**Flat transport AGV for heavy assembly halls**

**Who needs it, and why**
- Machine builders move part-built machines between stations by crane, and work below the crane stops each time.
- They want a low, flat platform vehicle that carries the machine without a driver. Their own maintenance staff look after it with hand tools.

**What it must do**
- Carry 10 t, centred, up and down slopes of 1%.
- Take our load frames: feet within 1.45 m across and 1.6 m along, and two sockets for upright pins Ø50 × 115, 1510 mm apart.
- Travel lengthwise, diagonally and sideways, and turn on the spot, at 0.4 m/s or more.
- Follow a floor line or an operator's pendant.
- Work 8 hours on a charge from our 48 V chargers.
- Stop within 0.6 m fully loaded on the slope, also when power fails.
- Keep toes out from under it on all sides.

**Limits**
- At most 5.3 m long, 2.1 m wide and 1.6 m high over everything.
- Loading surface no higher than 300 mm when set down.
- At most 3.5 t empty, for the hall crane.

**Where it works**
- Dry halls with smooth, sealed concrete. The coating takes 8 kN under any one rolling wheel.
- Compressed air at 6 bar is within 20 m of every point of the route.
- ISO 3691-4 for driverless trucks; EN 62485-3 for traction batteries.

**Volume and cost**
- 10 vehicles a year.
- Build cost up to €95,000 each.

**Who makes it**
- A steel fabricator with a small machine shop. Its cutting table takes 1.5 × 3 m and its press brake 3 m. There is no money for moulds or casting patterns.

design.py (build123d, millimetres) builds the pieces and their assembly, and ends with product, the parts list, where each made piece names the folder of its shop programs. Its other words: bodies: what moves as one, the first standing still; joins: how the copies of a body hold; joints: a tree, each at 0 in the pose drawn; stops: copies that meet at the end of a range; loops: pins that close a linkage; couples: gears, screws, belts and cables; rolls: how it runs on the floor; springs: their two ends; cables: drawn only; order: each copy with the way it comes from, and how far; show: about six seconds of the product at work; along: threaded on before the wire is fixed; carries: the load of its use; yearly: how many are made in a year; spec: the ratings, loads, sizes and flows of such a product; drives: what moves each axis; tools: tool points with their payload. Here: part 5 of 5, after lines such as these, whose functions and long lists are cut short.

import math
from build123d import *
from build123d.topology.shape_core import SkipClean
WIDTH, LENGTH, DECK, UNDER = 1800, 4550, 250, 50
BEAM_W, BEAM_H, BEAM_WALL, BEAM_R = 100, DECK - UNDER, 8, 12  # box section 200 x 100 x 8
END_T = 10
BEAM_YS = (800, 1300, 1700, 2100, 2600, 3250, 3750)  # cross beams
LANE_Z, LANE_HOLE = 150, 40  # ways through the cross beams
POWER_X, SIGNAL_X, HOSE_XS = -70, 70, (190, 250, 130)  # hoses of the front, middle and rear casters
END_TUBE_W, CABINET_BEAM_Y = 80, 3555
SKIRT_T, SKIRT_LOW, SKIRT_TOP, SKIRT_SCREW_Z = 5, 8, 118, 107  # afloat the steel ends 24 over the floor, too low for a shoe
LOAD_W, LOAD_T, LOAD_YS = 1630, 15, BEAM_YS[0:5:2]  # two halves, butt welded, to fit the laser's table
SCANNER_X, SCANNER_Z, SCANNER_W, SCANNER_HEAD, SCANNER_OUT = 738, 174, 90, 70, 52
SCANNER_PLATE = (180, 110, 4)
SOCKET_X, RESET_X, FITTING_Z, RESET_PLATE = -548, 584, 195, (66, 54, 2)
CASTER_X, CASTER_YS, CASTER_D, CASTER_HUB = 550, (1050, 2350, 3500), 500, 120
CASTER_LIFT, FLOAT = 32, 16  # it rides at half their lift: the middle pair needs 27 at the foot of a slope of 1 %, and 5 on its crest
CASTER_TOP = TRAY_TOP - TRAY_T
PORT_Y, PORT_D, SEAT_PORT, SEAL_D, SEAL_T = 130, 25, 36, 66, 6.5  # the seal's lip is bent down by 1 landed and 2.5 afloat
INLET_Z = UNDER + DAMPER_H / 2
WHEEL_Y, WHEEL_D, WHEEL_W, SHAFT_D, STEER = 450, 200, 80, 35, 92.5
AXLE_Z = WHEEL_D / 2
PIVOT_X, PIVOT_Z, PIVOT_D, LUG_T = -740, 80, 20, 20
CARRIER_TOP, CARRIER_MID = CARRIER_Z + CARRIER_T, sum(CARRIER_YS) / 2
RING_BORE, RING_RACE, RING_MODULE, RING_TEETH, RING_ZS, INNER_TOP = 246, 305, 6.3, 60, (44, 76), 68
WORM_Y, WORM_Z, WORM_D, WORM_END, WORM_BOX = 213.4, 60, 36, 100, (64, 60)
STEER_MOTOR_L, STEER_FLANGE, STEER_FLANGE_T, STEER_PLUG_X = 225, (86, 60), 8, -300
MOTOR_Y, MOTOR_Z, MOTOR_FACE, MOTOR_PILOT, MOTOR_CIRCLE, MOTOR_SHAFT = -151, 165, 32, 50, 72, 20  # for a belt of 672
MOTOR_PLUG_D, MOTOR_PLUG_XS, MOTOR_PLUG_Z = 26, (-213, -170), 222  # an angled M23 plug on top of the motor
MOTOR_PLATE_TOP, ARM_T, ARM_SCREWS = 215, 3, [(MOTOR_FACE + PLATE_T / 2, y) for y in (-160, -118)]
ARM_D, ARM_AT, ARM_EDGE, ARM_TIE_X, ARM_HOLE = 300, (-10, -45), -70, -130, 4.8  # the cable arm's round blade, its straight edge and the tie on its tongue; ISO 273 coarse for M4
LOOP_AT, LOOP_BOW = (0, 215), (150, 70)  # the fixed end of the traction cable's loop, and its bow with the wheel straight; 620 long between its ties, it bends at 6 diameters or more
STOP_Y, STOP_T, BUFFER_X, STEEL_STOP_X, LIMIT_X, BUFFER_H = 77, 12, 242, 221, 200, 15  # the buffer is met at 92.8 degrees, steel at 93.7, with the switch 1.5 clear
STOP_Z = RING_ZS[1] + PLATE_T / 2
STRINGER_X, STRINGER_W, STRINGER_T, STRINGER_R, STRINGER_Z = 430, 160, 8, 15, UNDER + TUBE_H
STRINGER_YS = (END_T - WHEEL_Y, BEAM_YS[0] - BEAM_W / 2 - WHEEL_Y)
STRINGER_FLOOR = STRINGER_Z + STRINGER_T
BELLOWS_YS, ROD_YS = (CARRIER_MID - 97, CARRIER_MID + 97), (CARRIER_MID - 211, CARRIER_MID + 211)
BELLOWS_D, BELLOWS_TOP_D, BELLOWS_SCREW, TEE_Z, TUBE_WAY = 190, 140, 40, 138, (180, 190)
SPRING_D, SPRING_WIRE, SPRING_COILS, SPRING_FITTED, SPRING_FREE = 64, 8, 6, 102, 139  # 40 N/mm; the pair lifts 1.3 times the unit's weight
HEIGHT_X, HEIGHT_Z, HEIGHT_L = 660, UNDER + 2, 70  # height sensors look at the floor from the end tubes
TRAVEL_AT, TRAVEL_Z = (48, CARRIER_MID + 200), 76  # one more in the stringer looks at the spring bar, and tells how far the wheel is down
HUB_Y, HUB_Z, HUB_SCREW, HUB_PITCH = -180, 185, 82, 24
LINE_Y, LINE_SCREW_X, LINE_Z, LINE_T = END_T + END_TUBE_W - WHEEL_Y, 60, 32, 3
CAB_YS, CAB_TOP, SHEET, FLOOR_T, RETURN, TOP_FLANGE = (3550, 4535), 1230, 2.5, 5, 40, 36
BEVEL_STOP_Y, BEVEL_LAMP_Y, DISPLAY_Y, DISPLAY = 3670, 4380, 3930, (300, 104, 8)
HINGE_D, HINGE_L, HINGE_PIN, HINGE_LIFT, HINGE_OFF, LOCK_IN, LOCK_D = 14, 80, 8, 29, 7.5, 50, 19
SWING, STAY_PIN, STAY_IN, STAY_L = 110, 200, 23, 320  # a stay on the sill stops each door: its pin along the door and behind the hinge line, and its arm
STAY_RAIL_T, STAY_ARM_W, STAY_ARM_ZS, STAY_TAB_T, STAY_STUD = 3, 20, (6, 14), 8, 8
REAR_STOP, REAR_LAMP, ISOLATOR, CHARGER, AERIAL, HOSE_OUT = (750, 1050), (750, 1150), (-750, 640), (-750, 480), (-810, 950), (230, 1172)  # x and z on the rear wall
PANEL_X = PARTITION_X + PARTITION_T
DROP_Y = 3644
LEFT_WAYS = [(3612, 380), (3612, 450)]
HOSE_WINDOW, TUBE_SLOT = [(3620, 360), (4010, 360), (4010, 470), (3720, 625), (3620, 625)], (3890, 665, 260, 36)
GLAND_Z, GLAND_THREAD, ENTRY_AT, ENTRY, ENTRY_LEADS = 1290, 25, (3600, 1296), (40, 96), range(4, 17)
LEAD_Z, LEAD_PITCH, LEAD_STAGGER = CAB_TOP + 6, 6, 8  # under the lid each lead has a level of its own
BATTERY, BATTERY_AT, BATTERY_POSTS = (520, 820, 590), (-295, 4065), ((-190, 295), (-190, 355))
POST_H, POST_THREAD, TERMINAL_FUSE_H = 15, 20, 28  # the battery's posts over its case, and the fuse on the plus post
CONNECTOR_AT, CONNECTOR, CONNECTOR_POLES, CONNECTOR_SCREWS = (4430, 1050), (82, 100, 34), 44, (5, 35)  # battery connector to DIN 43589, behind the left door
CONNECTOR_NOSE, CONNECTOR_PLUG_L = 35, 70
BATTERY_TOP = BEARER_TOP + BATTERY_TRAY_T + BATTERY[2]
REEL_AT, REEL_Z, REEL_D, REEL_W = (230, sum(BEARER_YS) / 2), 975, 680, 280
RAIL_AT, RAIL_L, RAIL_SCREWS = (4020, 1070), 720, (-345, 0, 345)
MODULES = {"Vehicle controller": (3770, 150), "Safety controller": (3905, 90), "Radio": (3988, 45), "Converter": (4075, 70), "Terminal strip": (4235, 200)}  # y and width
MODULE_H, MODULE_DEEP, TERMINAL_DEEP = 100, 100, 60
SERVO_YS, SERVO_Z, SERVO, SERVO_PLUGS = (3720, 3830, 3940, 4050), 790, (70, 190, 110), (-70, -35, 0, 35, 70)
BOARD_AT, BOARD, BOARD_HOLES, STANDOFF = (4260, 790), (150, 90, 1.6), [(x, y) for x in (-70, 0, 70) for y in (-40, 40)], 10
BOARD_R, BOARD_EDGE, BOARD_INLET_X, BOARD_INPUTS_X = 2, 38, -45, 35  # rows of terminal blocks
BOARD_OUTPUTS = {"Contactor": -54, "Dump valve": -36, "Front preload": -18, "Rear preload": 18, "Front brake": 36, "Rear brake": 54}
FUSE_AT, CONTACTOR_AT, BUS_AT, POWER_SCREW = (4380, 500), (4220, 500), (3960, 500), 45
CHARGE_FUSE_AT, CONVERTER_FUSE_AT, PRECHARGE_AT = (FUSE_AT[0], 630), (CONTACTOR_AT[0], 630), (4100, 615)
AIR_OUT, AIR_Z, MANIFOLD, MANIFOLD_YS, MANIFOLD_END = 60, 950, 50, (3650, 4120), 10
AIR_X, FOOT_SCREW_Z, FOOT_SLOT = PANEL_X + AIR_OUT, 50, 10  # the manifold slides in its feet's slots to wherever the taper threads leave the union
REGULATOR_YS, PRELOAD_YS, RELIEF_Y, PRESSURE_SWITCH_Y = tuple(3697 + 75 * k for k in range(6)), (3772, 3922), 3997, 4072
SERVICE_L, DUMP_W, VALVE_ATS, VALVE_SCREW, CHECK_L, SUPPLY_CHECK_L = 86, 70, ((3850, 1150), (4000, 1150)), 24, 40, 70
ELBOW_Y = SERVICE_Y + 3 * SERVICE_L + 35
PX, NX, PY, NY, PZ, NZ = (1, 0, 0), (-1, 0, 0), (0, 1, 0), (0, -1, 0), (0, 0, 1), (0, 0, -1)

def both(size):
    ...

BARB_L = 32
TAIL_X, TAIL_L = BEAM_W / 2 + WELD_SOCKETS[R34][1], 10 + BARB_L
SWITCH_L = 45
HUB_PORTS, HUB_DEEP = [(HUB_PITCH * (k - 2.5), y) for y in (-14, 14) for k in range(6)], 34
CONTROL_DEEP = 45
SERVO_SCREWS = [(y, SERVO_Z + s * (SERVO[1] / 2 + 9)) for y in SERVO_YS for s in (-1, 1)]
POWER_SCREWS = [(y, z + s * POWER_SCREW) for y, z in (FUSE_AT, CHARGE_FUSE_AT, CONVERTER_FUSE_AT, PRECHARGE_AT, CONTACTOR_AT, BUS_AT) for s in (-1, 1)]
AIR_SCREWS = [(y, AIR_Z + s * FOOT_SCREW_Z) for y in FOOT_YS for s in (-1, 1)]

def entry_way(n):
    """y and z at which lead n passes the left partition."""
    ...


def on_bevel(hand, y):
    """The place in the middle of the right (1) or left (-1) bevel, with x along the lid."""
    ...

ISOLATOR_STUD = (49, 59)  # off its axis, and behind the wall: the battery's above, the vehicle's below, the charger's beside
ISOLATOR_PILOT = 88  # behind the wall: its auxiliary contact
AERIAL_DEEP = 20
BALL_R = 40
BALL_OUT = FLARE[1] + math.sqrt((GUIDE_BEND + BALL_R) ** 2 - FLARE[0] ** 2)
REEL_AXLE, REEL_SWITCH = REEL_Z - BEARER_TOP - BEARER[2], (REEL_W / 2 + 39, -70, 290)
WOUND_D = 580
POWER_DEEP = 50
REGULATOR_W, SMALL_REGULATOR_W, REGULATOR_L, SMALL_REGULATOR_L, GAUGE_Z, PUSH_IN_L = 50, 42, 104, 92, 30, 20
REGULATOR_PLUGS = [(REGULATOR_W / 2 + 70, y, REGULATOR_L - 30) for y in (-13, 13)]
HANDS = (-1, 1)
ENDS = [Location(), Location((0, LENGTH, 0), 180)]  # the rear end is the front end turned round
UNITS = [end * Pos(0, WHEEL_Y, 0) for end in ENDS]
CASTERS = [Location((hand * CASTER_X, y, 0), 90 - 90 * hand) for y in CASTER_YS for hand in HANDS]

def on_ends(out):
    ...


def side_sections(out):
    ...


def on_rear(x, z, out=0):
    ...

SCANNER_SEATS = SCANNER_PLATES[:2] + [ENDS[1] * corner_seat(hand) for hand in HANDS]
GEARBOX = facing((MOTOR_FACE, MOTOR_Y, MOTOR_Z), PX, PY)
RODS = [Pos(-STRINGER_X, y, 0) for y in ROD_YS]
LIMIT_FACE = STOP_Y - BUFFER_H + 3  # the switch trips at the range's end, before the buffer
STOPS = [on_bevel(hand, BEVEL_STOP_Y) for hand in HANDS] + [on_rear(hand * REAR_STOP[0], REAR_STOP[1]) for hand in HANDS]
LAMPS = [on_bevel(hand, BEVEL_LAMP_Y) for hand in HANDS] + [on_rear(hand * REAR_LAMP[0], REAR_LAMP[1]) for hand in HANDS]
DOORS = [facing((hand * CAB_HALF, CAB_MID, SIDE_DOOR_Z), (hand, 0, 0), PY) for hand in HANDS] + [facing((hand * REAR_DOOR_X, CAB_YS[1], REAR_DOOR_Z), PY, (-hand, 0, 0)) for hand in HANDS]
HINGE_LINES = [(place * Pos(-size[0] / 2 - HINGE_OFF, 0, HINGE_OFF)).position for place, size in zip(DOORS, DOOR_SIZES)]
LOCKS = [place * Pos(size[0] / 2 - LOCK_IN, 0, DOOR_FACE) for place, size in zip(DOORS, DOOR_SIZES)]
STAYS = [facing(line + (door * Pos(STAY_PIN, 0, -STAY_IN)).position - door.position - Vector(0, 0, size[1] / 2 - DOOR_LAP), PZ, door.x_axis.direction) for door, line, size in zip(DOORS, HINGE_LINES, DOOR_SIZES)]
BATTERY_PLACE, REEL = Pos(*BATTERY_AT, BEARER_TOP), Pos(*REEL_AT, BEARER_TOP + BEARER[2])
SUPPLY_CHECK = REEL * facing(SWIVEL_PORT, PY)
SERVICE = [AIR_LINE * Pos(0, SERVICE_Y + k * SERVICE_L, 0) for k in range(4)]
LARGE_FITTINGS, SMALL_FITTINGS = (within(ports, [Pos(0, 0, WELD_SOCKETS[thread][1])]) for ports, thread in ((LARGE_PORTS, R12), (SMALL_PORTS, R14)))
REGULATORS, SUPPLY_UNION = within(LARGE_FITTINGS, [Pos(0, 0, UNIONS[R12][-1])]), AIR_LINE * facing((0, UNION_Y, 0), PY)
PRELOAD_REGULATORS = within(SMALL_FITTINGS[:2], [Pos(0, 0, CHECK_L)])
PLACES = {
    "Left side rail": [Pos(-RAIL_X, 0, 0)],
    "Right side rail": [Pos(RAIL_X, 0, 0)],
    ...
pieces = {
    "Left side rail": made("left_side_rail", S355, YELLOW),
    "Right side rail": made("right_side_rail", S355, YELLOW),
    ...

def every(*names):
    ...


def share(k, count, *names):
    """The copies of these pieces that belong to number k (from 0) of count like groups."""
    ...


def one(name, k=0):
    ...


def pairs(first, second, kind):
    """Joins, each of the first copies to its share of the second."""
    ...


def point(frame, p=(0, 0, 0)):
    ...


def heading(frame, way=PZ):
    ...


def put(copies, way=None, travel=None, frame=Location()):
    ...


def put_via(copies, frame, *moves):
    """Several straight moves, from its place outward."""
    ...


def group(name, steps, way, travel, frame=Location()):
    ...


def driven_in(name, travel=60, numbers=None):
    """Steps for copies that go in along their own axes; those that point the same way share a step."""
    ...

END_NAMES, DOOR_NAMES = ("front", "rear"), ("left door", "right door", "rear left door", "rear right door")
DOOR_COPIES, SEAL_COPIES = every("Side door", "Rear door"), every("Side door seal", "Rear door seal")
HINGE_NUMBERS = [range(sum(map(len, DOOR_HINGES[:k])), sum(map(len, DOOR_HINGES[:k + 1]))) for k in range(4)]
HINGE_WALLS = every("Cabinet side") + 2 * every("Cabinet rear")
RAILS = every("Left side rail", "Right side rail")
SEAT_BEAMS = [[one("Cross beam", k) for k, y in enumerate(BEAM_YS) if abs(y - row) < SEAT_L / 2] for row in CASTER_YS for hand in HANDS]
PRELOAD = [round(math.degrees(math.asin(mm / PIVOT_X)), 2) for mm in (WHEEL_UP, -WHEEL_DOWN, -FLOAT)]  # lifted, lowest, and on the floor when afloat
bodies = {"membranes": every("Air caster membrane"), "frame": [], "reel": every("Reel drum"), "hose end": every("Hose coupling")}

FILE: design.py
joints = [{"name": "float", "type": "slide", "on": "membranes", "moves": "frame", "at": point(CASTERS[0], (0, 0, CASTER_TOP / 2)), "axis": PZ, "range": [0, CASTER_LIFT]},
          {"name": "reel", "type": "hinge", "on": "frame", "moves": "reel", "at": [*REEL_AT, REEL_Z], "axis": PX, "holds_by": every("Reel stand", "Reel drum")},
          {"name": "supply hose", "type": "slide", "on": "frame", "moves": "hose end", "at": point(on_rear(*HOSE_OUT)), "axis": PY, "range": [0, 60], "comes_out": True}]
drives = [{"joint": "float", "by": ["Air caster membrane-1", "Air caster back-1"], "rated": 6 * 30000, "peak": 6 * 30000, "speed": 5}]  # six casters on one manifold
couples, springs, loops, stops = [], [], [], []

# MIG welds, with TIG on the cabinet's sheet; the beads aren't drawn
joins = [[copy, rail, "weld"] for copy in every("Cross beam", "End tube", "Cabinet beam", "End plate") for rail in RAILS]
joins += [[one(name, k), beam, "weld"] for name in ("Caster seat", "Damping tube") for k in range(6) for beam in SEAT_BEAMS[k]]
joins += pairs(every("Damping tube"), every("Caster seat"), "weld") + pairs(every("Tray guide"), every("Caster seat"), "weld") + pairs(every("Inlet socket"), every("Damping tube"), "weld")
joins += [[copy, RAILS[place.position.X > 0], "weld"] for name in ("Caster seat", "Rest pad", "Pivot lug", "Lifting block", "Side rub rail") for copy, place in zip(every(name), PLACES[name])]
joins += [join for name in ("End tube", "Stringer", "End rub rail", "Rub rail cap", "Corner block") for join in pairs(every(name), every("End plate"), "weld")]
joins += [join for name in ("Stringer", "Loop bracket") for join in pairs(every(name), [one("Cross beam"), every("Cross beam")[-1]], "weld")]
joins += [[*share(k, 2, "Side rub rail"), "weld"] for k in range(2)]
joins += pairs(every("Lifting block"), [one("Cross beam"), every("Cross beam")[-2]], "weld")
joins += pairs(every("Scanner hood", "Guard post"), ["End plate-2"], "weld") + [join for name in ("Scanner hood", "Scanner sole") for join in pairs(every(name), every("Guard post"), "weld")]
joins += pairs(every("Scanner shelf"), every("Scanner plate")[2:], "weld") + pairs(every("Scanner seat"), every("Scanner shelf"), "weld")
joins += pairs(every("Pin nut") + ["Front load plate-1"], ["Rear load plate-1"], "weld") + pairs(every("Inlet seal"), every("Air caster back"), "glue") + pairs(every("Tray nut"), every("Caster tray"), "weld")
joins += [[copy, "Cabinet floor-1", "weld"] for copy in every("Cabinet front", "Cabinet rear", "Cabinet side", "Left partition", "Right partition", "Mullion")]
joins += [[copy, wall, "weld"] for copy in every("Cabinet side", "Left partition", "Right partition") for wall in every("Cabinet front", "Cabinet rear")]
joins += [[copy, wall, "weld"] for copy in every("Cross bar") for wall in every("Left partition", "Right partition")] + [["Mullion-1", "Cross bar-3", "weld"]]
joins += [[copy, bar, "weld"] for copy in every("Battery tray", "Clamp pad", "Reel bearer") for bar in every("Cross bar")[:2]] + pairs(every("Clamp pad"), ["Battery tray-1"], "weld")
joins += pairs(["Mullion-1", "Cross bar-3"], ["Cabinet rear-1"], "weld") + [["Partition seal-1", "Left partition-1", "glue"], ["Hole plug-1", "Cabinet front-1", "snap"]]
joins += [[copy, "Lid-1", "weld"] for copy in every("Lid front", "Lid rear", "Lid ledge", "Lid pad")]
joins += [[copy, "Manifold-1", "weld"] for copy in every("Manifold cap", "Manifold inlet", "Manifold foot", "Regulator socket", "Small socket")] + [["Supply socket-1", "Manifold inlet-1", "weld"]]
joins += [[one(name), "Mounting rail-1", "clamp"] for name in MODULES]
joins += pairs(SEAL_COPIES, DOOR_COPIES, "glue") + pairs(every("Stay tab"), DOOR_COPIES, "weld") + pairs(every("Stay rail"), HINGE_WALLS, "weld")
joins += pairs(every("Stop plate"), every("Carrier"), "weld") + pairs(every("Motor plate"), every("Motor foot"), "weld") + pairs(every("Tension lug"), every("Wheel plate"), "weld")
joins += pairs(every("Rod buffer"), every("Spring cap"), "glue")
joins += pairs(every("Pivot bearing outer ring"), every("Pivot housing"), "press") + pairs(every("Block dowel"), every("Wheel plate"), "press")
joins += pairs(every("Wheel bearing outer ring"), every("Bearing block"), "press") + pairs(every("Wheel bearing inner ring"), every("Wheel shaft"), "press")

for k, (end, unit) in enumerate(zip(END_NAMES, UNITS)):
    bodies |= {
        f"{end} carrier": share(k, 2, "Carrier", "Seat ring", "Seat screw, thread lock", "Spring bar", "Bar screw, thread lock", "Stop plate", "Steering buffer", "Steering stop screw, thread lock",
                                "Steering limit switch", "Limit switch nut", "Pivot housing", "Pivot housing screw, thread lock", "Pivot bearing outer ring", "Slewing drive housing",
                                "Housing bolt, thread lock", "Steering motor", "Steering motor screw, thread lock", "Air spring piston", "Spring rod", "Rod nut", "Stop nut", "Rod buffer", "Spring cap"),
        f"{end} worm": share(k, 2, "Steering worm", "Steering motor shaft"),
        f"{end} turntable": share(k, 2, "Slewing ring", "Wheel plate", "Motor plate", "Cable arm", "Arm screw, thread lock", "Ring bolt, thread lock", "Bearing block", "Block screw, thread lock", "Block dowel", "Wheel bearing outer ring",
                                  "Toothed belt", "Traction motor", "Traction motor screw, thread lock", "Motor foot", "Foot washer", "Foot bolt, thread lock", "Tension lug", "Tension screw, thread lock"),
        f"{end} wheel": share(k, 2, "Wheel shaft", "Wheel key", "Pulley key", "Spacer", "Shaft circlip", "Wheel centre", "Tyre", "Wheel pulley", "Wheel bearing inner ring"),
        f"{end} motor pulley": share(k, 2, "Traction motor shaft", "Motor pulley", "Pulley washer", "Pulley screw, thread lock"),
    }
    joints += [
        {"name": f"{end} preload", "type": "hinge", "on": "frame", "moves": f"{end} carrier", "at": point(unit, (PIVOT_X, CARRIER_MID, PIVOT_Z)), "axis": heading(unit, PY), "range": PRELOAD[:2]},
        {"name": f"{end} steering", "type": "hinge", "on": f"{end} carrier", "moves": f"{end} turntable", "at": point(unit, (0, 0, WORM_Z)), "axis": PZ, "range": [-STEER, STEER]},
        {"name": f"{end} worm", "type": "hinge", "on": f"{end} carrier", "moves": f"{end} worm", "at": point(unit, (0, WORM_Y, WORM_Z)), "axis": heading(unit, PX)},
        {"name": f"{end} wheel", "type": "hinge", "on": f"{end} turntable", "moves": f"{end} wheel", "at": point(unit, (0, 0, AXLE_Z)), "axis": PX},
        {"name": f"{end} motor pulley", "type": "hinge", "on": f"{end} turntable", "moves": f"{end} motor pulley", "at": point(unit * GEARBOX), "axis": PX},
    ]
    couples += [
        {"follows": f"{end} worm", "drive": f"{end} steering", "ratio": RING_TEETH, "between": share(k, 2, "Steering worm", "Slewing ring"), "unit": True},
        {"follows": f"{end} motor pulley", "drive": f"{end} wheel", "between": share(k, 2, "Motor pulley", "Wheel pulley"), "belt": one("Toothed belt", k)},
    ]
    drives += [
        {"joint": f"{end} preload", "by": [one("Air spring bellows", 2 * k), one("Air spring piston", 2 * k)], "rated": 5400, "peak": 5400, "speed": 3},  # two air springs at 5 bar, 310 from the pivot; less the return springs, 6.8 kN at the wheel
        {"joint": f"{end} steering", "by": share(k, 2, "Steering motor", "Steering motor shaft"), "rated": 150, "peak": 450, "speed": 30},
        {"joint": f"{end} wheel", "by": share(k, 2, "Traction motor", "Traction motor shaft"), "rated": 135, "peak": 240, "speed": 281, "brake": True},
    ]
    springs += [{"copy": copy, "from": ["frame", point(unit * place, (0, 0, STRINGER_FLOOR))], "to": [f"{end} carrier", point(unit * place, (0, 0, STRINGER_FLOOR + SPRING_FITTED))]}
                for copy, place in zip(share(k, 2, "Return spring"), RODS)]

for k, name in enumerate(DOOR_NAMES):
    outward = (Vector(heading(DOORS[k], PX)).cross(Vector(heading(DOORS[k])))).Z
    bodies[name] = [DOOR_COPIES[k], SEAL_COPIES[k], one("Lock barrel", k), one("Lock nut", k), one("Stay tab", k)] + [one("Hinge cap half", n) for n in HINGE_NUMBERS[k]]
    bodies[f"{name} cam"] = [one("Lock cam", k)]
    bodies[f"{name} stay"] = [one("Stay arm", k), one("Stay circlip", k)]
    joints += [
        {"name": name, "type": "hinge", "on": "frame", "moves": name, "at": list(HINGE_LINES[k]), "axis": [0, 0, outward], "range": [0, SWING], "after": {f"{name} lock": 90}, "holds_by": "hand"},
        {"name": f"{name} lock", "type": "hinge", "on": name, "moves": f"{name} cam", "at": point(LOCKS[k]), "axis": heading(LOCKS[k]), "range": [0, 90], "holds_by": [one("Lock barrel", k), one("Lock cam", k)]},
        {"name": f"{name} stay", "type": "hinge", "on": name, "moves": f"{name} stay", "at": point(STAYS[k], (0, 0, STAY_ARM_ZS[1] + STAY_TAB_T / 2)), "axis": PZ},
    ]
    loops.append({"between": ["frame", f"{name} stay"], "type": "slot", "at": point(STAYS[k], (STAY_L, 0, -STAY_RAIL_T / 2)), "axis": PZ, "along": heading(STAYS[k], PX)})
    stops.append({"joint": name, "at": SWING, "between": [one("Stay arm", k), one("Stay rail", k)]})
    joins += [join for n in HINGE_NUMBERS[k] for join in ([HINGE_WALLS[k], one("Hinge pin half", n), "weld"], [one("Hinge cap half", n), DOOR_COPIES[k], "weld"])]

moving = {copy for copies in bodies.values() for copy in copies}
bodies["frame"] = [copy for copy in every(*PLACES) if copy not in moving]


# ---- Order of assembly


def frame_steps():
    steps = [put(["Left side rail-1"]), put(every("Cross beam", "End tube", "Cabinet beam"), PX, 1800), put(["Right side rail-1"], PX, 200)]
    for k, place in enumerate(CASTERS):
        steps += group(f"damping tube {k + 1}", [put([one("Damping tube", k)]), put([one("Inlet socket", k)], NX, 30, place)], NZ, 150)
    steps += [put(every("Caster seat"), NZ, 100), put(every("Tray guide", "Rest pad"), NZ, 100)]
    for k, end in enumerate(ENDS):
        steps += [put(share(k, 2, "Pivot lug"), PZ, 300), put(share(k, 2, "End plate"), NY, 100, end), put(share(k, 2, "Stringer", "Loop bracket"), PZ, 200),
                  put(share(k, 2, "End rub rail", "Corner block"), NY, 100, end), put(share(k, 2, "Rub rail cap"), NY, 100, end)]
    for k in range(2):
        steps += group(f"scanner guard {k + 1}", [put([one("Guard post", k)]), put([one("Scanner hood", k)], PZ, 30), put([one("Scanner sole", k)], NZ, 30)], PY, 100)
    return steps + [put(every("Lifting block"), PZ, 100)] + [put([copy], PY, 100, place) for copy, place in zip(every("Side rub rail"), PLACES["Side rub rail"])]


def drive_steps(k):
    unit, end = UNITS[k], END_NAMES[k]

    def mine(*names):
        return share(k, 2, *names)

    def step(copies, way, travel):
        return put(copies, way, travel, unit)

    spacers, clips, nuts = mine("Spacer"), mine("Shaft circlip"), mine("Rod nut")
    wheel = [put(mine("Wheel shaft")), step(mine("Wheel key"), PZ, 40), step(mine("Wheel centre", "Tyre"), NX, 150), step(spacers[:1], NX, 60), step(spacers[1:2], PX, 100),
             step(mine("Pulley key"), PZ, 120), step(mine("Wheel pulley"), PX, 100), step(spacers[2:], PX, 60)]
    for n, way in enumerate((NX, PX)):
        bearing = [mine("Wheel bearing outer ring")[n], mine("Wheel bearing inner ring")[n]]
        wheel += group(f"{end} bearing block {n + 1}", [put([mine("Bearing block")[n]]), step(bearing, way, 40)], way, 60, unit) + [step([clips[n]], way, 30)]
    steps = [put(mine("Carrier")), step(mine("Stop plate"), PZ, 100)]
    steps += [step(mine("Seat ring"), NZ, 40), step(mine("Seat screw, thread lock"), PZ, 60)]
    for n, hand in enumerate(HANDS):
        bearing = [mine("Pivot bearing outer ring")[n], mine("Pivot bearing inner ring")[n]]
        steps += group(f"{end} pivot housing {n + 1}", [put([mine("Pivot housing")[n]]), step(bearing, (0, -hand, 0), 30)], (0, hand, 0), 30, unit)
        steps += [step(share(2 * k + n, 4, "Pivot housing screw, thread lock"), (0, hand, 0), 40)]
    steps += [step(mine("Steering buffer", "Steering stop screw, thread lock"), NY, 30), step(mine("Steering limit switch"), PY, 60), step(mine("Limit switch nut"), PY, 40)]
    steps += group(f"{end} steering gear", [put(mine("Slewing drive housing", "Slewing ring", "Steering worm")), step(mine("Steering motor", "Steering motor shaft"), NX, 60),
                                            step(mine("Steering motor screw, thread lock"), NX, 260)], PZ, 120, unit)
    steps += [step(mine("Housing bolt, thread lock"), PZ, 80)]
    steps += group(f"{end} wheel plate", [put(mine("Wheel plate")), step(mine("Tension lug", "Block dowel"), PZ, 50)], PZ, 100, unit)
    steps += [step(mine("Ring bolt, thread lock"), PZ, 200), {"group": f"{end} wheel", "steps": wheel}, step([f"@{end} wheel"], PZ, 260), step(mine("Block screw, thread lock"), PZ, 200)]
    steps += group(f"{end} motor bracket", [put(mine("Motor plate")), step(mine("Motor foot"), NX, 30)], PZ, 150, unit)
    steps += [step(mine("Foot washer"), PZ, 150), step(mine("Foot bolt, thread lock"), PZ, 150), step(mine("Tension screw, thread lock"), NY, 70),
              step(mine("Traction motor", "Traction motor shaft"), NX, 100), step(mine("Traction motor screw, thread lock"), PX, 100), step(mine("Motor pulley"), PX, 100),
              step(mine("Pulley washer"), PX, 50), step(mine("Pulley screw, thread lock"), PX, 50), {"put": mine("Toothed belt"), "in_place": "wound"},
              step(mine("Cable arm"), PZ, 50), step(mine("Arm screw, thread lock"), PZ, 50),
              step(mine("Spring bar"), PZ, 150), step(mine("Bar screw, thread lock"), NZ, 60),
              step(mine("Air spring bellows", "Air spring piston"), PZ, 150), step(mine("Spring rod"), PZ, 150), step(nuts[0::2], PZ, 260), step(mine("Stop nut"), PZ, 200)]
    steps = group(f"{end} drive", steps, NZ, 300)
    for n, hand in enumerate(HANDS):
        steps += [put_via([mine("Pivot pin")[n]], unit, (0, -60 * hand, 0), (0, 0, 250)), put_via([mine("Pivot screw, thread lock")[n]], unit, (0, -60 * hand, 0), (0, 0, 250))]
    steps += [step(mine("Air spring screw, thread lock", "Return spring"), PZ, 200)]
    for n, (cap, buffer) in enumerate(zip(mine("Spring cap"), mine("Rod buffer"))):
        steps += group(f"{end} spring cap {n + 1}", [put([cap]), step([buffer], NZ, 30)], PZ, 200, unit)
    return steps + [step(nuts[1::2], PZ, 60)]

def fitting_steps(k):
    unit, end = UNITS[k], END_NAMES[k]
    steps = group(f"{end} line sensor", [put(share(k, 2, "Line sensor bracket")), put(share(k, 2, "Line sensor"), NY, 50, unit), put(share(k, 2, "Line sensor screw, thread lock"), PY, 50, unit)], NZ, 150)
    steps += [put(share(k, 2, "Bracket screw, thread lock"), PY, 30, unit), put(share(k, 2, "Sensor hub", "Height sensor", "Travel sensor"), PZ, 200), put(share(k, 2, "Hub screw"), PX, 40, unit),
              put(share(k, 2, "Height sensor nut", "Travel sensor nut"), PZ, 40)]
    return steps + [put(share(k, 2, "Pendant socket", "Reset plate"), NY, 100, unit), put(share(k, 2, "Reset button"), NY, 100, unit), put([one("Socket nut", k), one("Panel nut", k)], PY, 50, unit)]


def scanner_steps(n):
    end, seat = ENDS[n // 2], SCANNER_SEATS[n]
    steps = [put([one("Scanner plate", n)])] + [put([one(name, n - 2)], way, 40) for name, way in (("Scanner shelf", PZ), ("Scanner seat", PZ), ("Scanner grommet", NY)) if n >= 2]
    steps += [put([one("Safety scanner", n)], PZ, 60, seat), put(share(n, 4, "Scanner screw, thread lock"), NZ, 40, seat)]
    return group(f"scanner {n + 1}", steps, NY, 100, end) + [put(share(n, 4, "Scanner plate screw, thread lock"), NY, 100, end)]


def caster_steps(k):
    tray = [put([one("Caster tray", k)]), put([one("Tray nut", k)], NZ, 30), put(share(k, 6, "Air caster back", "Air caster membrane"), NZ, 60), put([one("Caster bolt, thread lock", k)], NZ, 60), put([one("Inlet seal", k)], PZ, 30)]
    return group(f"caster {k + 1}", tray, PX, 700, CASTERS[k]) + [put(share(k, 6, "Tray bolt, thread lock"), PX, 100, CASTERS[k]), put_via([one("Hose tail", k)], CASTERS[k], (-260, 0, 0), (0, 0, -150))]


def cabinet_steps():
    nuts = every("Panel nut")[2:]
    shell = [put(["Cabinet floor-1"]), put(every("Cabinet front", "Mullion"), PZ, 100), put(every("Left partition", "Right partition"), PY, 1100), put(every("Cross bar"), PZ, 900),
             *group("battery tray", [put(["Battery tray-1"]), put(every("Clamp pad"), PZ, 60)], PZ, 900), put(every("Reel bearer"), PZ, 900), put(every("Cabinet side"), PY, 1100), put(["Cabinet rear-1"], PY, 100)]
    for k, place in enumerate(DOORS):
        shell += [put([one("Hinge pin half", n) for n in HINGE_NUMBERS[k]], PZ, 50, place), put([one("Stay rail", k), one("Stay arm", k)], PZ, 60)]
    steps = group("cabinet", shell, PZ, 200) + [put(every("Cabinet bolt, thread lock") + every("Grommet"), PZ, 100), put(every("Partition grommet", "Cable entry"), NX, 60),
                                                put(every("Battery gland", "Hole plug"), PX, 40), put(["Partition seal-1"], PZ, 160)]
    steps += group("controls", [put(["Mounting rail-1"]), *[put([one(name)], PY, RAIL_L + 50) for name in MODULES]], NX, 400)
    steps += [put(every("Servo drive", "Main fuse", "Charge fuse", "Converter fuse", "Precharge relay", "Main contactor", "Distribution block", "Standoff"), NX, 400), put(every("Rail screw, thread lock", "Output board"), NX, 400)]
    steps += [put_via(every("Battery socket", "Battery plug"), Location(), (-60, 0, 0), (0, 0, 500)), put(every("Battery socket screw, thread lock"), NX, 400)]
    steps += [put(every("Board screw") + every("Panel screw, thread lock")[:len(SERVO_SCREWS + POWER_SCREWS)], NX, 400)]
    air = [put(["Manifold-1"]), put(["Manifold cap-1"], NY, 40), put(["Manifold inlet-1"], PY, 40), put(["Supply socket-1"], PY, 40), put(every("Manifold foot"), NX, 60),
           put(every("Regulator socket"), NZ, 30), put(every("Small socket"), PZ, 30), put(every("Regulator union nipple"), NZ, 30), put(["Supply union nipple-1"], PY, 40),
           put(every("Check valve"), PZ, 60), put(every("Preload regulator"), PZ, 60), put(every("Pressure gauge"), PX, 60), put(every("Relief valve", "Pressure switch"), PZ, 60)]
    for k in range(6):  # each regulator gets its half of the union on the bench, and then only the nut turns
        air += group(f"caster regulator {k + 1}", [put([one("Caster regulator", k)]), put([one("Regulator union nut", k)], PZ, 30)], NZ, 60)
    service = [put(["Supply union nut-1"]), *[put([one(name)], PY, 60) for name in ("Dump valve", "Air filter", "Ball valve", "Inlet elbow")], put(["Vent delay valve-1"], PX, 30), put(["Exhaust throttle-1"], NZ, 30)]
    left, feet = len(SERVO_SCREWS + POWER_SCREWS), len(AIR_SCREWS)
    steps += [put(every("Preload valve"), PX, 400), put(every("Valve screw"), PX, 400), put(every("Wheel-down switch"), PX, 400),
              {"group": "service unit", "steps": service}, put_via(["@service unit"], Location(), (100, 0, 0), (0, -100, 0), (300, 0, 0)), put(every("Panel screw, thread lock")[left + feet:], PX, 400),
              {"group": "manifold", "steps": air}, put_via(["@manifold"], Location(), (0, -12, 0), (400, 0, 0)), put(every("Panel screw, thread lock")[left:left + feet], PX, 400)]
    steps += [put(every("Emergency stop body")[2:] + every("Emergency stop head")[2:] + every("Warning lamp")[2:] + every("Isolator handle", "Aerial", "Charging socket"), PY, 100),
              put(nuts[2:4] + nuts[6:] + ["Socket nut-3"], NY, 70), put(["Isolator contacts-1"], NY, 70)]
    for k, place in enumerate(DOORS):
        leaf = [put([DOOR_COPIES[k]]), put([one("Hinge cap half", n) for n in HINGE_NUMBERS[k]], NX, 40, place), put([one("Stay tab", k)], NZ, 40, place), put([SEAL_COPIES[k]], NZ, 40, place)]
        steps += [{"group": DOOR_NAMES[k], "steps": leaf}, {"put": ["@" + DOOR_NAMES[k]], "path": [[0, 0, HINGE_LIFT + 3], heading(place, (0, 0, 150))]}, put([one("Stay circlip", k)], PZ, 40),
                  put([one("Lock barrel", k)], PZ, 60, place), *[{"put": [one(name, k)], "path": [heading(place, (0, 0, -70)), [0, 0, 700]]} for name in ("Lock nut", "Lock cam")]]
    steps += [put(["Hose guide-1"], PY, 100), put(every("Hose guide screw"), NY, 40), put(["Hose coupling-1"], PY, 300)]
    steps += group("reel", [put(every("Reel stand", "Reel drum")), put(["Supply check valve-1"], PY, 40)], PZ, 1100)
    steps += [put(every("Reel bolt, thread lock", "Clamp rod"), PZ, 1100), put(every("Clamp nut")[0::2], PZ, 1100), put(["Battery-1"], PZ, 1100),
              put(every("Battery clamp"), PZ, 500), put(every("Clamp nut")[1::2] + ["Terminal fuse-1"], PZ, 500)]
    lid = [put(["Lid-1"]), put(every("Lid ledge", "Lid pad"), NZ, 60), put(every("Lid plug, thread lock"), PZ, 30), put(["Lid front-1"], NY, 40), put(["Lid rear-1"], PY, 40), put(["Operator panel-1"], PZ, 80, on_bevel(1, 0)), *driven_in("Operator panel screw"),
           *driven_in("Operator panel nut", 40)]
    for k, hand in enumerate(HANDS):
        lid += [put([one("Emergency stop body", k), one("Emergency stop head", k), one("Warning lamp", k)], PZ, 80, on_bevel(hand, 0)), put([nuts[k], nuts[4 + k]], NZ, 60, on_bevel(hand, 0))]
    return steps + group("lid", lid, PZ, 200) + driven_in("Lid screw, thread lock", 30)


def deck_steps():
    steps = group("load plate", [put(["Front load plate-1"]), put(["Rear load plate-1"], PY, 50), put(every("Pin nut"), NZ, 50)], PZ, 100)
    steps += [put(every("Front tread plate", "Rear tread plate", "Load plate screw", "Load pin"), PZ, 100), put(every("Tread screw"), PZ, 60)]
    for kind, frames in (("Side", side_sections(0)), ("End", on_ends(0))):
        for k, frame in enumerate(frames):
            band, *layers, screws = [share(k, len(frames), f"{kind} {name}") for name in ("skirt", "apron", "edge strip", "strip screw, thread lock", "skirt screw, thread lock")]
            way = NZ if (kind, k) == ("End", 1) else PY  # the rear one goes up behind the scanners' soles
            steps += group(f"{kind.lower()} skirt {k + 1}", [put(band), *[put(layer, PY, 100, frame) for layer in layers]], way, SKIRT_TOP, frame) + [put(screws, PY, 100, frame)]
    return steps


order = frame_steps() + [put(every("Beam grommet"), NY, BEAM_W + 10), *[put([copy], NZ, 30, place) for copy, place in zip(every("Stringer grommet"), PLACES["Stringer grommet"])]]
order += [step for k in range(2) for step in fitting_steps(k) + drive_steps(k)] + [step for k in range(6) for step in caster_steps(k)] + cabinet_steps() + deck_steps()
order += [step for n in range(4) for step in scanner_steps(n)]

# ---- Cables and hoses
# A lead of several cores ends on one of its terminals, and plugs, ties and hose clips are left off

BEND, QUARTER, THICK_QUARTER = 3.4, 7, 6  # bend radius in diameters; four leads share a way, each so far from its middle, and the traction cable a little less
BLACK_LEAD, RED_LEAD, GREY_LEAD, MOTOR_LEAD, AIR_TUBE = "black rubber", "red plastic", "grey plastic", "orange plastic", "blue plastic"
STUD_X, TERMINAL_X, PLUG_X, BOARD_X = (-PANEL_X - out for out in (POWER_DEEP - 6, 0.6 * MODULE_DEEP, SERVO[2] + 8, STANDOFF + BOARD[2] + 5))
FEED_PLUG, MOTOR_PLUG, LOGIC_PLUG, STOP_PLUG, BUS_PLUG = SERVO_PLUGS


def lead(d, finish, *corners):
    """A run with its corners rounded. A body's name between two corners makes that stretch a free loop to that body."""
    body, points = "frame", []
    for corner in corners:
        body, points = (corner, points) if isinstance(corner, str) else (body, points + [(body, Vector(corner))])
    ways = [(b - a).normalized() for (_, a), (_, b) in zip(points, points[1:])]
    cuts = [0] + [BEND * d * math.tan(math.radians(u.get_angle(v)) / 2) for u, v in zip(ways, ways[1:])] + [0]
    through = []
    for k, way in enumerate(ways):
        (first, a), (second, b) = points[k:k + 2]
        ends = [(first, a + way * cuts[k]), (second, b - way * cuts[k + 1])]
        if first != second:
            ends = ends[:k == 0] + ends[1:1 + (k == len(ways) - 1)]
        through += [[on, [round(v, 2) for v in p], [round(v, 4) for v in way]] for on, p in ends]
    return {"d": d, "finish": finish, "through": through}


def local(frame, *corners):
    return [corner if isinstance(corner, str) else point(frame, corner) for corner in corners]


def terminal(name, number, row=-1):
    """Counted from the front; row is 1 above and -1 below."""
    y, width = MODULES[name]
    return (TERMINAL_X if name != "Terminal strip" else -PANEL_X - 0.6 * TERMINAL_DEEP, y + 10 * (number - (width // 10 - 2) / 2), RAIL_AT[1] + row * 0.4 * MODULE_H)


def plug(drive, z, aside=0):
    return (PLUG_X, SERVO_YS[drive] + aside, SERVO_Z + z)


def stud(at_unit, y, z=0):
    return (STUD_X, at_unit[0] + y, at_unit[1] + z)


def lifted(p, out):
    return (-PANEL_X - out, p[1], p[2])


def jumper(d, finish, a, b, out):
    """From one terminal on the left partition to another, so far before it."""
    return lead(d, finish, a, lifted(a, out), lifted(b, out), b)


def from_board(x, row, out):
    """The first corners of a lead from a terminal block of the output board."""
    y, z = BOARD_AT[0] - x, BOARD_AT[1] + row * (BOARD_EDGE + 42)
    return [(BOARD_X, y, BOARD_AT[1] + row * BOARD_EDGE), (BOARD_X, y, z), (-PANEL_X - out, y, z)]


def overhead(n, start, end):
    """Under the lid to the left partition's side, on level n; start and end hold its first and last corners."""
    (entry_y, z), x, last = entry_way(n), -PANEL_X - 100 - LEAD_PITCH * n, Vector(start[-1])
    rise = [(last.X, last.Y, z)] if last.Z < CAB_TOP else []
    cross = [(last.X, entry_y, z), (x, entry_y, z)] if n in ENTRY_LEADS else [(x, last.Y, z)] if abs(last.X - x) > 45 else []
    return lead(5, GREY_LEAD, *start, *rise, *cross, (x, end[0][1], z), (x, *end[0][1:]), *end[1:])


def air_hoses():
    """From each regulator through the floor and along its lane to a caster; the farthest crosses highest."""
    hoses = []
    for k, x in enumerate(sorted(hand * x for x in HOSE_XS for hand in HANDS)):
        y, z, row = REGULATOR_YS[k], 580 - 36 * k, CASTER_YS[HOSE_XS.index(abs(x))]
        lane = [(x, DROP_Y, LANE_Z), (x, row + 180, LANE_Z), (x, row, INLET_Z)] if row < BEAM_YS[-2] else [(x, DROP_Y, INLET_Z + 10), (math.copysign(200, x), row, INLET_Z)]
        tail = (math.copysign(CASTER_X - TAIL_X - TAIL_L, x), row, INLET_Z)
        hoses.append(lead(27, BLACK_LEAD, point(REGULATORS[k], (0, 0, REGULATOR_L + BARB_L)), (AIR_X, y, z), (480, DROP_Y, z), (x, DROP_Y, z), *lane, tail))
    swivel, (x, z) = point(SUPPLY_CHECK, (0, 0, SUPPLY_CHECK_L + BARB_L)), HOSE_OUT
    hoses.append(lead(35, BLACK_LEAD, swivel, (swivel[0], ELBOW_Y, AIR_Z), (PANEL_X - 30, ELBOW_Y, AIR_Z)))
    off_drum = Vector(0, 0, WOUND_D / 2 + 17).rotate(Axis.X, -20) + Vector(x, REEL_AT[1], REEL_Z)
    return hoses + [lead(35, BLACK_LEAD, off_drum, (x, CAB_YS[1] - 40, z), (x, CAB_YS[1] + BALL_OUT + BALL_R, z))]


def unit_leads(k):
    """All that runs to one end of the frame, and from its sensor hub to the sensors."""
    unit, carrier, turntable = UNITS[k], f"{END_NAMES[k]} carrier", f"{END_NAMES[k]} turntable"
    drop, behind_motor, (way_y, way_z) = abs(DROP_Y - unit.position.Y), 260, TUBE_WAY

    def down(x, aside, above):
        """The corner under the cabinet's floor where a lead turns into its lane."""
        return local(unit, (x + aside, drop - above, LANE_Z + above))

    def from_panel(end, out, lane):
        x, y, _ = lane[0]
        hole_y, hole_z = LEFT_WAYS[x > 0]
        y_way, z = hole_y + y - DROP_Y, hole_z + x - math.copysign(SIGNAL_X, x)
        return [end, lifted(end, out), (-PANEL_X - out, end[1], z), (-PANEL_X - out, y_way, z), (x - 70, y_way, z), (x, y, z), *lane]

    def to_hub(port, x):
        y, z = HUB_PORTS[port]
        return [(x, HUB_Y + y, HUB_Z + z), (STRINGER_X + STRINGER_W / 2 + HUB_DEEP, HUB_Y + y, HUB_Z + z)]

    high, low, left, right = LANE_Z + QUARTER, LANE_Z - QUARTER, POWER_X - QUARTER, POWER_X + THICK_QUARTER
    over = MOTOR_PLATE_TOP + ARM_T + 8.5
    traction = lead(16, MOTOR_LEAD, *from_panel(plug(k + 2, MOTOR_PLUG), 242 - 42 * k, down(POWER_X, THICK_QUARTER, THICK_QUARTER)), *local(
        unit, (right, behind_motor + 5, LANE_Z + THICK_QUARTER), (right, LOOP_AT[1], over), (LOOP_AT[0] + 9, LOOP_AT[1], over)))
    to_plug = lead(16, MOTOR_LEAD, *local(
        unit, turntable, (ARM_TIE_X, MOTOR_Y, over), (ARM_TIE_X - 10, MOTOR_Y, over), (MOTOR_PLUG_XS[1] + 10, MOTOR_Y, MOTOR_PLUG_Z), (MOTOR_PLUG_XS[1], MOTOR_Y, MOTOR_PLUG_Z)))
    traction["through"] += [["frame", point(unit, (*LOOP_BOW, over)), heading(unit, NY)], *to_plug["through"]]  # the loop winds round the steering axis, and is free between its two ties
    steering = lead(10, MOTOR_LEAD, *from_panel(plug(k, MOTOR_PLUG), 228 + 42 * k, down(POWER_X, -QUARTER, -QUARTER)), *local(
        unit, (left, behind_motor, low), (-230, behind_motor, low), (STEER_PLUG_X, WORM_Y + 20, low + 25), carrier, (STEER_PLUG_X, WORM_Y, WORM_Z + 46)))
    trunk = lead(10, GREY_LEAD, *from_panel(terminal("Safety controller", 1 - k), 256 - 42 * k, down(SIGNAL_X, -QUARTER, QUARTER)), *local(
        unit, (SIGNAL_X - QUARTER, behind_motor, high), (250, behind_motor, high), (300, way_y - QUARTER, way_z), (640, way_y - QUARTER, way_z), *to_hub(11, 640)))
    (valve_y, valve_z), valve_x, lane = VALVE_ATS[k], PANEL_X + 11, down(POWER_X, -QUARTER, QUARTER)
    (x, y, _), riser, run_y = lane[0], 540 - 100 * k, DROP_Y + 75 * (2 * k - 1)
    tee, loop_z = (-STRINGER_X, BELLOWS_YS[1], TEE_Z), CAB_TOP - 5
    tubes = [lead(8, AIR_TUBE, point(PRELOAD_REGULATORS[k], (0, 0, SMALL_REGULATOR_L + 2)), (AIR_X, PRELOAD_YS[k], loop_z), (valve_x, valve_y, loop_z), (valve_x, valve_y, valve_z + 33)),
             lead(8, AIR_TUBE, (valve_x, valve_y, valve_z - 33), (valve_x, valve_y, TUBE_SLOT[1]), (riser, run_y, TUBE_SLOT[1]), (riser, run_y, 290), (x, run_y, 290), (x, y, 290), *lane, *local(
                 unit, (left, behind_motor, high), (-265, behind_motor, high + 15), (-305, way_y - QUARTER, way_z), (-400, way_y - QUARTER, way_z), (tee[0], tee[1] + 55, TEE_Z), (tee[0], tee[1] + 15, TEE_Z))),
             lead(8, AIR_TUBE, *local(unit, (tee[0], tee[1] - 15, TEE_Z), (tee[0], BELLOWS_YS[0] + 15, TEE_Z)))]
    face, tail = -WHEEL_Y, LIMIT_FACE + SWITCH_L
    socket, button, height = face + 28, face - RESET_PLATE[2] + CONTROL_DEEP, (face + END_T + END_TUBE_W / 2, HEIGHT_Z + HEIGHT_L)

    def from_scanner(hand):
        """From its plug to behind the end plate."""
        seat = unit.inverse() * SCANNER_SEATS[2 * k + (hand > 0)]
        plug_end, elbow = local(seat, (0, 0, SCANNER_PLATE[2] - 24), (0, 0, -40))
        return [plug_end, elbow, (hand * SCANNER_X, elbow[1], SCANNER_Z)] if k else [plug_end]

    travel, beam, way = (TRAVEL_AT[0] - STRINGER_X, TRAVEL_AT[1]), STRINGER_YS[1] - 12, way_y + QUARTER
    sensors = [
        [(*travel, TRAVEL_Z + HEIGHT_L), (*travel, way_z), (travel[0], way, way_z), (-328, way, way_z), (-328, beam, way_z), (328, beam, way_z), (328, way, way_z), (660, way, way_z), *to_hub(9, 660)],
        [*from_scanner(1), *to_hub(0, SCANNER_X)],
        [*from_scanner(-1), (-SCANNER_X, -340, SCANNER_Z), (-SCANNER_X, -340, 95), (580, -340, 95), *to_hub(1, 580)],
        [(SOCKET_X, socket, FITTING_Z), (SOCKET_X, -330, FITTING_Z), (SOCKET_X, -330, 85), (590, -330, 85), *to_hub(2, 590)],
        [(106, LINE_Y - 18, LINE_Z), (150, LINE_Y - 18, LINE_Z), (150, -320, LINE_Z), (150, -320, 75), (600, -320, 75), *to_hub(3, 600)],
        [(RESET_X, button, FITTING_Z), *to_hub(6, RESET_X)],
        [(HEIGHT_X, *height), (HEIGHT_X, height[0], HUB_Z + HUB_PORTS[7][1]), *to_hub(7, HEIGHT_X)],
        [(-HEIGHT_X, *height), (-HEIGHT_X, height[0], 150), (-HEIGHT_X, -308, 150), (-HEIGHT_X, -308, 65), (680, -308, 65), *to_hub(8, 680)],
        [carrier, (LIMIT_X, tail, STOP_Z), (LIMIT_X, 150, STOP_Z), (260, 150, STOP_Z), (400, 90, STOP_Z), "frame", (540, 150, STOP_Z), (610, 150, STOP_Z), *to_hub(4, 610)],
        [carrier, (-LIMIT_X, tail, STOP_Z), (-LIMIT_X, 140, STOP_Z), (-LIMIT_X, 190, 108), (200, 190, 108), (260, 190, STOP_Z), (400, 250, STOP_Z), "frame", (540, 190, STOP_Z), (620, 190, STOP_Z), *to_hub(5, 620)],
    ]
    return [traction, steering, trunk, *tubes, *[lead(5, BLACK_LEAD, *local(unit, *corners)) for corners in sensors]]


def power_leads():
    (minus, plus), post_z = [(BATTERY_AT[0] + x, BATTERY_AT[1] + y) for x, y in BATTERY_POSTS], BATTERY_TOP + POST_H
    (x, z), contacts, inlet, drop = ISOLATOR, CAB_YS[1] - ISOLATOR_STUD[1], CAB_YS[1] - 28, -PANEL_X - 85
    charge, plugged = stud(CHARGE_FUSE_AT, -42), terminal("Safety controller", 6, 1)
    minus_pole, plus_pole = ((-PANEL_X - CONNECTOR[2] / 2, CONNECTOR_AT[0] + y) for y in both(CONNECTOR_POLES))
    top, low = CONNECTOR_AT[1] + CONNECTOR[1] / 2, CONNECTOR_AT[1] - CONNECTOR[1] / 2 - CONNECTOR_PLUG_L

    def to_socket(finish, post, rise, pole):
        return lead(14, finish, (*post, post_z + rise), (*post, GLAND_Z), (-PANEL_X - 55, post[1], GLAND_Z), (-PANEL_X - 55, post[1], GLAND_Z - 70), (*pole, top + 40), (*pole, top))

    leads = [
        to_socket(RED_LEAD, plus, TERMINAL_FUSE_H, plus_pole),
        to_socket(BLACK_LEAD, minus, 0, minus_pole),
        lead(14, RED_LEAD, (*plus_pole, low), (*plus_pole, low - 80), (x, contacts, z + 110), (x, contacts, z + ISOLATOR_STUD[0])),
        lead(14, RED_LEAD, (x, contacts, z - ISOLATOR_STUD[0]), (x, contacts, FUSE_AT[1]), stud(FUSE_AT, 42)),
        lead(14, RED_LEAD, stud(FUSE_AT, -42), stud(CONTACTOR_AT, 42)),
        lead(14, RED_LEAD, stud(CONTACTOR_AT, -42), stud(BUS_AT, 90, 18)),
        lead(14, BLACK_LEAD, (*minus_pole, low), (*minus_pole, low - 80), (drop, minus[1], z + 110), (drop, minus[1], 430), (drop, 4120, 430), stud(BUS_AT, 90, -18)),
        lead(14, RED_LEAD, (x + ISOLATOR_STUD[0], contacts, z), (STUD_X, contacts, z), stud(CHARGE_FUSE_AT, 42)),
        lead(10, RED_LEAD, (CHARGER[0] + 6, inlet, CHARGER[1]), (CHARGER[0] + 6, charge[1], CHARGER[1]), (CHARGER[0] + 6, *charge[1:]), charge),
        lead(10, BLACK_LEAD, (CHARGER[0] - 6, inlet, CHARGER[1]), lifted(stud(BUS_AT, 90, -18), 153), stud(BUS_AT, 90, -18)),
        lead(5, GREY_LEAD, (CHARGER[0], inlet, CHARGER[1] - 10), (CHARGER[0], inlet - 50, CHARGER[1] - 10), (-835, inlet - 80, CHARGER[1] - 10), (-835, inlet - 80, 1160), (-835, plugged[1], 1160), (drop, plugged[1], 1160), (drop, *plugged[1:]), plugged),
        lead(5, GREY_LEAD, (CHARGER[0], inlet, CHARGER[1] + 10), (x, inlet - 110, CHARGER[1] + 10), (x, inlet - 110, z), (x, CAB_YS[1] - ISOLATOR_PILOT, z)),
        lead(14, RED_LEAD, stud(CONTACTOR_AT, 42), stud(CONVERTER_FUSE_AT, 42)),
        jumper(5, RED_LEAD, stud(CONVERTER_FUSE_AT, -42), terminal("Converter", 5), 125),
        lead(5, RED_LEAD, stud(CONVERTER_FUSE_AT, -42), stud(PRECHARGE_AT, 42)),
        lead(5, RED_LEAD, stud(PRECHARGE_AT, -42), stud(BUS_AT, 90, 18)),
        jumper(5, BLACK_LEAD, stud(BUS_AT, 60, -18), terminal("Converter", 4), 214),
    ]
    return leads + [jumper(6, finish, stud(BUS_AT, 30 * k - 90, 18 * pole), plug(k, FEED_PLUG, 5 * pole), 158 - 8 * pole) for k in range(4) for pole, finish in ((1, RED_LEAD), (-1, BLACK_LEAD))]


def control_leads():
    strip, fed = "Terminal strip", ("Radio", "Safety controller", "Vehicle controller")
    leads = [jumper(6, GREY_LEAD, terminal("Converter", 5, 1), terminal(strip, 0, 1), 90)]
    leads += [jumper(6, GREY_LEAD, terminal(name, 2, 1), terminal(strip, k + 1, 1), 100 + 10 * k) for k, name in enumerate(fed)]
    leads.append(jumper(6, GREY_LEAD, terminal("Safety controller", 0, 1), terminal("Vehicle controller", 11, 1), 90))
    leads += [jumper(6, GREY_LEAD, a, b, 145) for a, b in zip([terminal("Vehicle controller", 0)] + [plug(k, BUS_PLUG, 6) for k in range(3)], [plug(k, BUS_PLUG, -6) for k in range(4)])]
    leads += [jumper(6, GREY_LEAD, a, b, 142) for a, b in zip([terminal(strip, 0)] + [plug(k, LOGIC_PLUG, -6) for k in (3, 2, 1)], [plug(k, LOGIC_PLUG, 6) for k in (3, 2, 1, 0)])]
    leads += [jumper(5, GREY_LEAD, terminal("Safety controller", 3 + k), plug(k, STOP_PLUG, -6), 160) for k in range(4)]
    for x, d, end, out in ((BOARD_INLET_X, 6, terminal("Safety controller", 2), 205), (BOARD_INPUTS_X, 7, terminal("Safety controller", 7), 135)):
        leads.append(lead(d, GREY_LEAD, *from_board(x, 1, out), lifted(end, out), end))
    coil = (-PANEL_X - POWER_DEEP - 20, *CONTACTOR_AT)
    for start, number, out, z in (((coil[0], coil[1] - 15, coil[2]), 7, 186, 1154), ((coil[0], *PRECHARGE_AT), 5, 176, 1146)):  # mirror contact and precharge coil
        end, x = terminal("Safety controller", number, 1), -PANEL_X - out
        leads.append(lead(5, GREY_LEAD, start, lifted(start, out), (x, start[1], z), (x, end[1], z), (-PANEL_X - 85, end[1], z), lifted(end, 85), end))
    for name, end, out in (("Contactor", coil, 105), ("Front brake", plug(2, STOP_PLUG, 6), 228), ("Rear brake", plug(3, STOP_PLUG, 6), 150)):
        leads.append(lead(5, GREY_LEAD, *from_board(BOARD_OUTPUTS[name], -1, out), lifted(end, out), end))
    mast, bus = terminal("Radio", 1), [point(place, p) for place in REGULATORS for p in REGULATOR_PLUGS[::-1]]
    leads.append(lead(5, BLACK_LEAD, *local(on_rear(*AERIAL), (0, 0, -AERIAL_DEEP), (0, 0, -150)), (AERIAL[0], *mast[1:]), mast))
    leads += [lead(5, GREY_LEAD, a, (a[0] + 20, *a[1:]), (b[0] + 20, *b[1:]), b) for a, b in zip(bus[1::2], bus[2::2])]
    # From the rear wall's left, the lid's bevels, the rear wall's right, and the switches on air line and reel
    on_wall = [[local(place, (0, 0, -CONTROL_DEEP), (0, 0, -CONTROL_DEEP - deep)) for place, deep in ((STOPS[k], 45), (LAMPS[k], 25))] for k in (2, 3)]
    on_lid = [(LAMPS[0], CONTROL_DEEP), (STOPS[0], CONTROL_DEEP), (LAMPS[1], CONTROL_DEEP), (on_bevel(1, DISPLAY_Y), 36), (STOPS[1], CONTROL_DEEP)]
    starts = on_wall[0] + [local(place, (0, 0, -deep), (0, 0, (entry_way(n)[1] - place.position.Z) * math.sqrt(2))) for n, (place, deep) in enumerate(on_lid, 2)] + on_wall[1]
    starts += [local(place, (0, 0, 72), (0, 0, 95)) for place in PLACES["Wheel-down switch"]] + [local(SMALL_FITTINGS[3], (0, 0, 72)), local(REEL, REEL_SWITCH)]
    leads += [overhead(n, start, 2 * [terminal(strip, 4 + n, 1)]) for n, start in enumerate(starts)]
    leads.append(overhead(len(starts), [bus[0], (bus[0][0] + 18, *bus[0][1:])], 2 * [terminal("Vehicle controller", 0, 1)]))
    coils = {**{f"{end.title()} preload": (PANEL_X + 16, y + 53, z + 13) for end, (y, z) in zip(END_NAMES, VALVE_ATS)}, "Dump valve": point(SERVICE[0], (0, SERVICE_L / 2, 95))}
    return leads + [overhead(n, [start], from_board(BOARD_OUTPUTS[name], -1, 0)[::-1]) for n, (name, start) in enumerate(coils.items(), len(starts) + 1)]


# Supply rails
# - 48 V, 125 A: battery, 160 A fuse on its plus post, two-pole connector, isolator in DRIVE, main fuse, main contactor, distribution block, in 50 mm2; from there 40 A in 6 mm2 to each drive.
#   No lead is unfused, and with the connector pulled no bare stud is live.
# - 48 V, 80 A: charging socket, charge fuse, isolator in CHARGE, battery, in 25 mm2. The socket is dead in DRIVE, and the vehicle in CHARGE.
# - 48 V, 2.2 A: from the converter's fuse through the precharge relay and its 22 ohm to the distribution block. It fills the drives' 10 mF in 0.7 s, and the contactor closes when they report 45 V.
# - 24 V, 20 A: converter, fed ahead of the contactor through its own 15 A fuse, to the fused terminal strip; from there both controllers, the radio, the panel, the lamps,
#   and the logic of the four drives (2 A), so that they, their encoders and the safety bus stay awake through every stop.
# - 24 V through the safety controller: the hubs; and through both its relays the output board (4 A), so that a failed transistor can't hold a brake open.
# - Air, 6 bar: rupture valve, supply hose, reel, supply check valve, ball valve, filter, dump valve, manifold with its relief valve; from there six proportional regulators to the casters (2.1 bar at most),
#   and to each pair of air springs a check valve, a regulator set to 5 bar and a preload valve that is open at rest, in tube 8 x 1.
# Drivers and inputs
# - Steering motors and their absolute encoders: servo drives 1 and 2 (10 A, 30 A peak), each by one hybrid cable of 10.
# - Traction motors, their encoders and brakes: servo drives 3 and 4 (25 A, 75 A peak), each by one high-flex hybrid cable of 16 with a PUR sheath and power cores of 4 mm2; the brake pair goes on to the output board.
# - Main contactor, dump valve, both preload valves (powered to lift a wheel) and both brakes: the six outputs of the output board, switched by the safety controller. Each coil is quenched at 20 V, and drops at once.
# - Precharge relay, and the contactor's mirror contact, without which there is no reset: the safety controller, each by a lead of its own.
# - Two scanners, two height sensors, travel sensor, line sensor, two steering limit switches, reset button and pendant socket of each end: that end's hub, by a trunk to the safety controller.
# - Safety controller to each drive: torque off, and the safety bus for its speed and position. From these it picks the scanners' fields and limits the speed; the rear scanners guard the long sides.
# - Pressure switch, both wheel-down switches and the end-of-hose switch: through the terminal strip to the safety controller. A wheel counts as down while its air springs have over 4.7 bar
#   and its travel sensor reads under 32 (the wheel reaches 35); only then may it float and drive. Near the hose's end it may only go back.
# - Pilot contacts of the charging socket: a loop on the charger's own voltage through the isolator's auxiliary contact, which needs no supply on board. The charger runs only while it is closed,
#   and plug and isolator both break it before their poles part. The socket's plug-in switch: the safety controller, which frees nothing in DRIVE while a plug is in.
# - Four stop buttons: two channels through the terminal strip to the safety controller, which takes off the drives' torque and cuts the output board. A scanner stops it by the drives, afloat.
# - Operator panel, radio, the four drives and the six caster regulators: the vehicle controller, by CAN; the four lamps by its outputs. There is no fan.
# - Line sensors, height sensors and pendants reach the vehicle controller by the CAN lead between the two controllers; by it, it asks for float, wheels and brakes.
#   It sets each caster's pressure for a height of 16: from 0.02 bar in front when empty to 1.9 bar under 10 t.
# Stopping, by a button or on loss of 24 V
# - The check valves keep 6.8 kN on each wheel (6.4 at the switches' 4.7 bar), and each brake gives 3.2 kN at the tyre, which a friction of 0.5 carries. With 0.2 s to react, 13 t stop from 0.49 m/s
#   in 1.2 s and 0.35 m; down 1 % on a friction of 0.4, in 1.9 s and 0.52 m. The scanners' fields are laid out for the latter.
# - Meanwhile it stays afloat: the regulators hold their pressure, and the delay valve keeps the dump valve open for 3 s without any power. Only then is the supply shut and the manifold vented
#   through the throttle, and the frame, standing still, sinks in about 1 s.
# - If the supply itself fails, the pressure switch stops it, and the supply check valve leaves only the film to drain the casters: the pads touch after about 0.8 s, at 0.2 m/s at most.
cables = air_hoses() + unit_leads(0) + unit_leads(1) + power_leads() + control_leads()

product = {
    "name": "Flat platform transport AGV on air casters",
    "yearly": 10,
    "pieces": pieces,
    "bodies": bodies,
    "joins": joins,
    "joints": joints,
    "loops": loops,
    "stops": stops,
    "couples": couples,
    "springs": springs,
    "drives": drives,
    "tools": [{"on": "Rear load plate-1", "at": [0, LOAD_YS[1], DECK + LOAD_T], "payload_kg": 10000}],
    "rolls": {"along": NY, "wheels": [[f"{end} wheel", one("Tyre", k)] for k, end in enumerate(END_NAMES)]},
    "carries": [{"on": every("Front load plate", "Rear load plate"), "newtons": 98100}],
    "cables": cables,
    "order": order,
    "show": [
        {"move": {"float": FLOAT, "front preload": PRELOAD[2], "rear preload": PRELOAD[2]}, "seconds": 1},
        {"move": {"roll": 700}, "seconds": 1.5},
        {"move": {"front steering": 90, "rear steering": 90}, "seconds": 1},
        {"move": {"front steering": -45, "rear steering": -45}, "seconds": 1.2},
        {"move": {"front steering": 0, "rear steering": 0}, "seconds": 0.6},
        {"move": {"roll": 0}, "seconds": 1.5},
        {"move": {"float": 0, "front preload": 0, "rear preload": 0}, "seconds": 1},
    ],
    "spec": {"grams": 3000000, "volts": 48, "watts": 1600, "run_hours": 8, "flows": [
        {"of": "air", "bar": 6, "in": point(SERVICE[3], (-AIR_OUT - 25, 35, 0)), "out": point(REGULATORS[0], (0, 0, REGULATOR_L + BARB_L - 5)), "bore": 15},
        {"of": "air", "bar": 2, "in": point(PLACES["Hose tail"][0], (0, 0, TAIL_L - 5)), "out": point(CASTERS[0], (0, PORT_Y, CASTER_TOP / 2)), "bore": 14},
    ]},
}
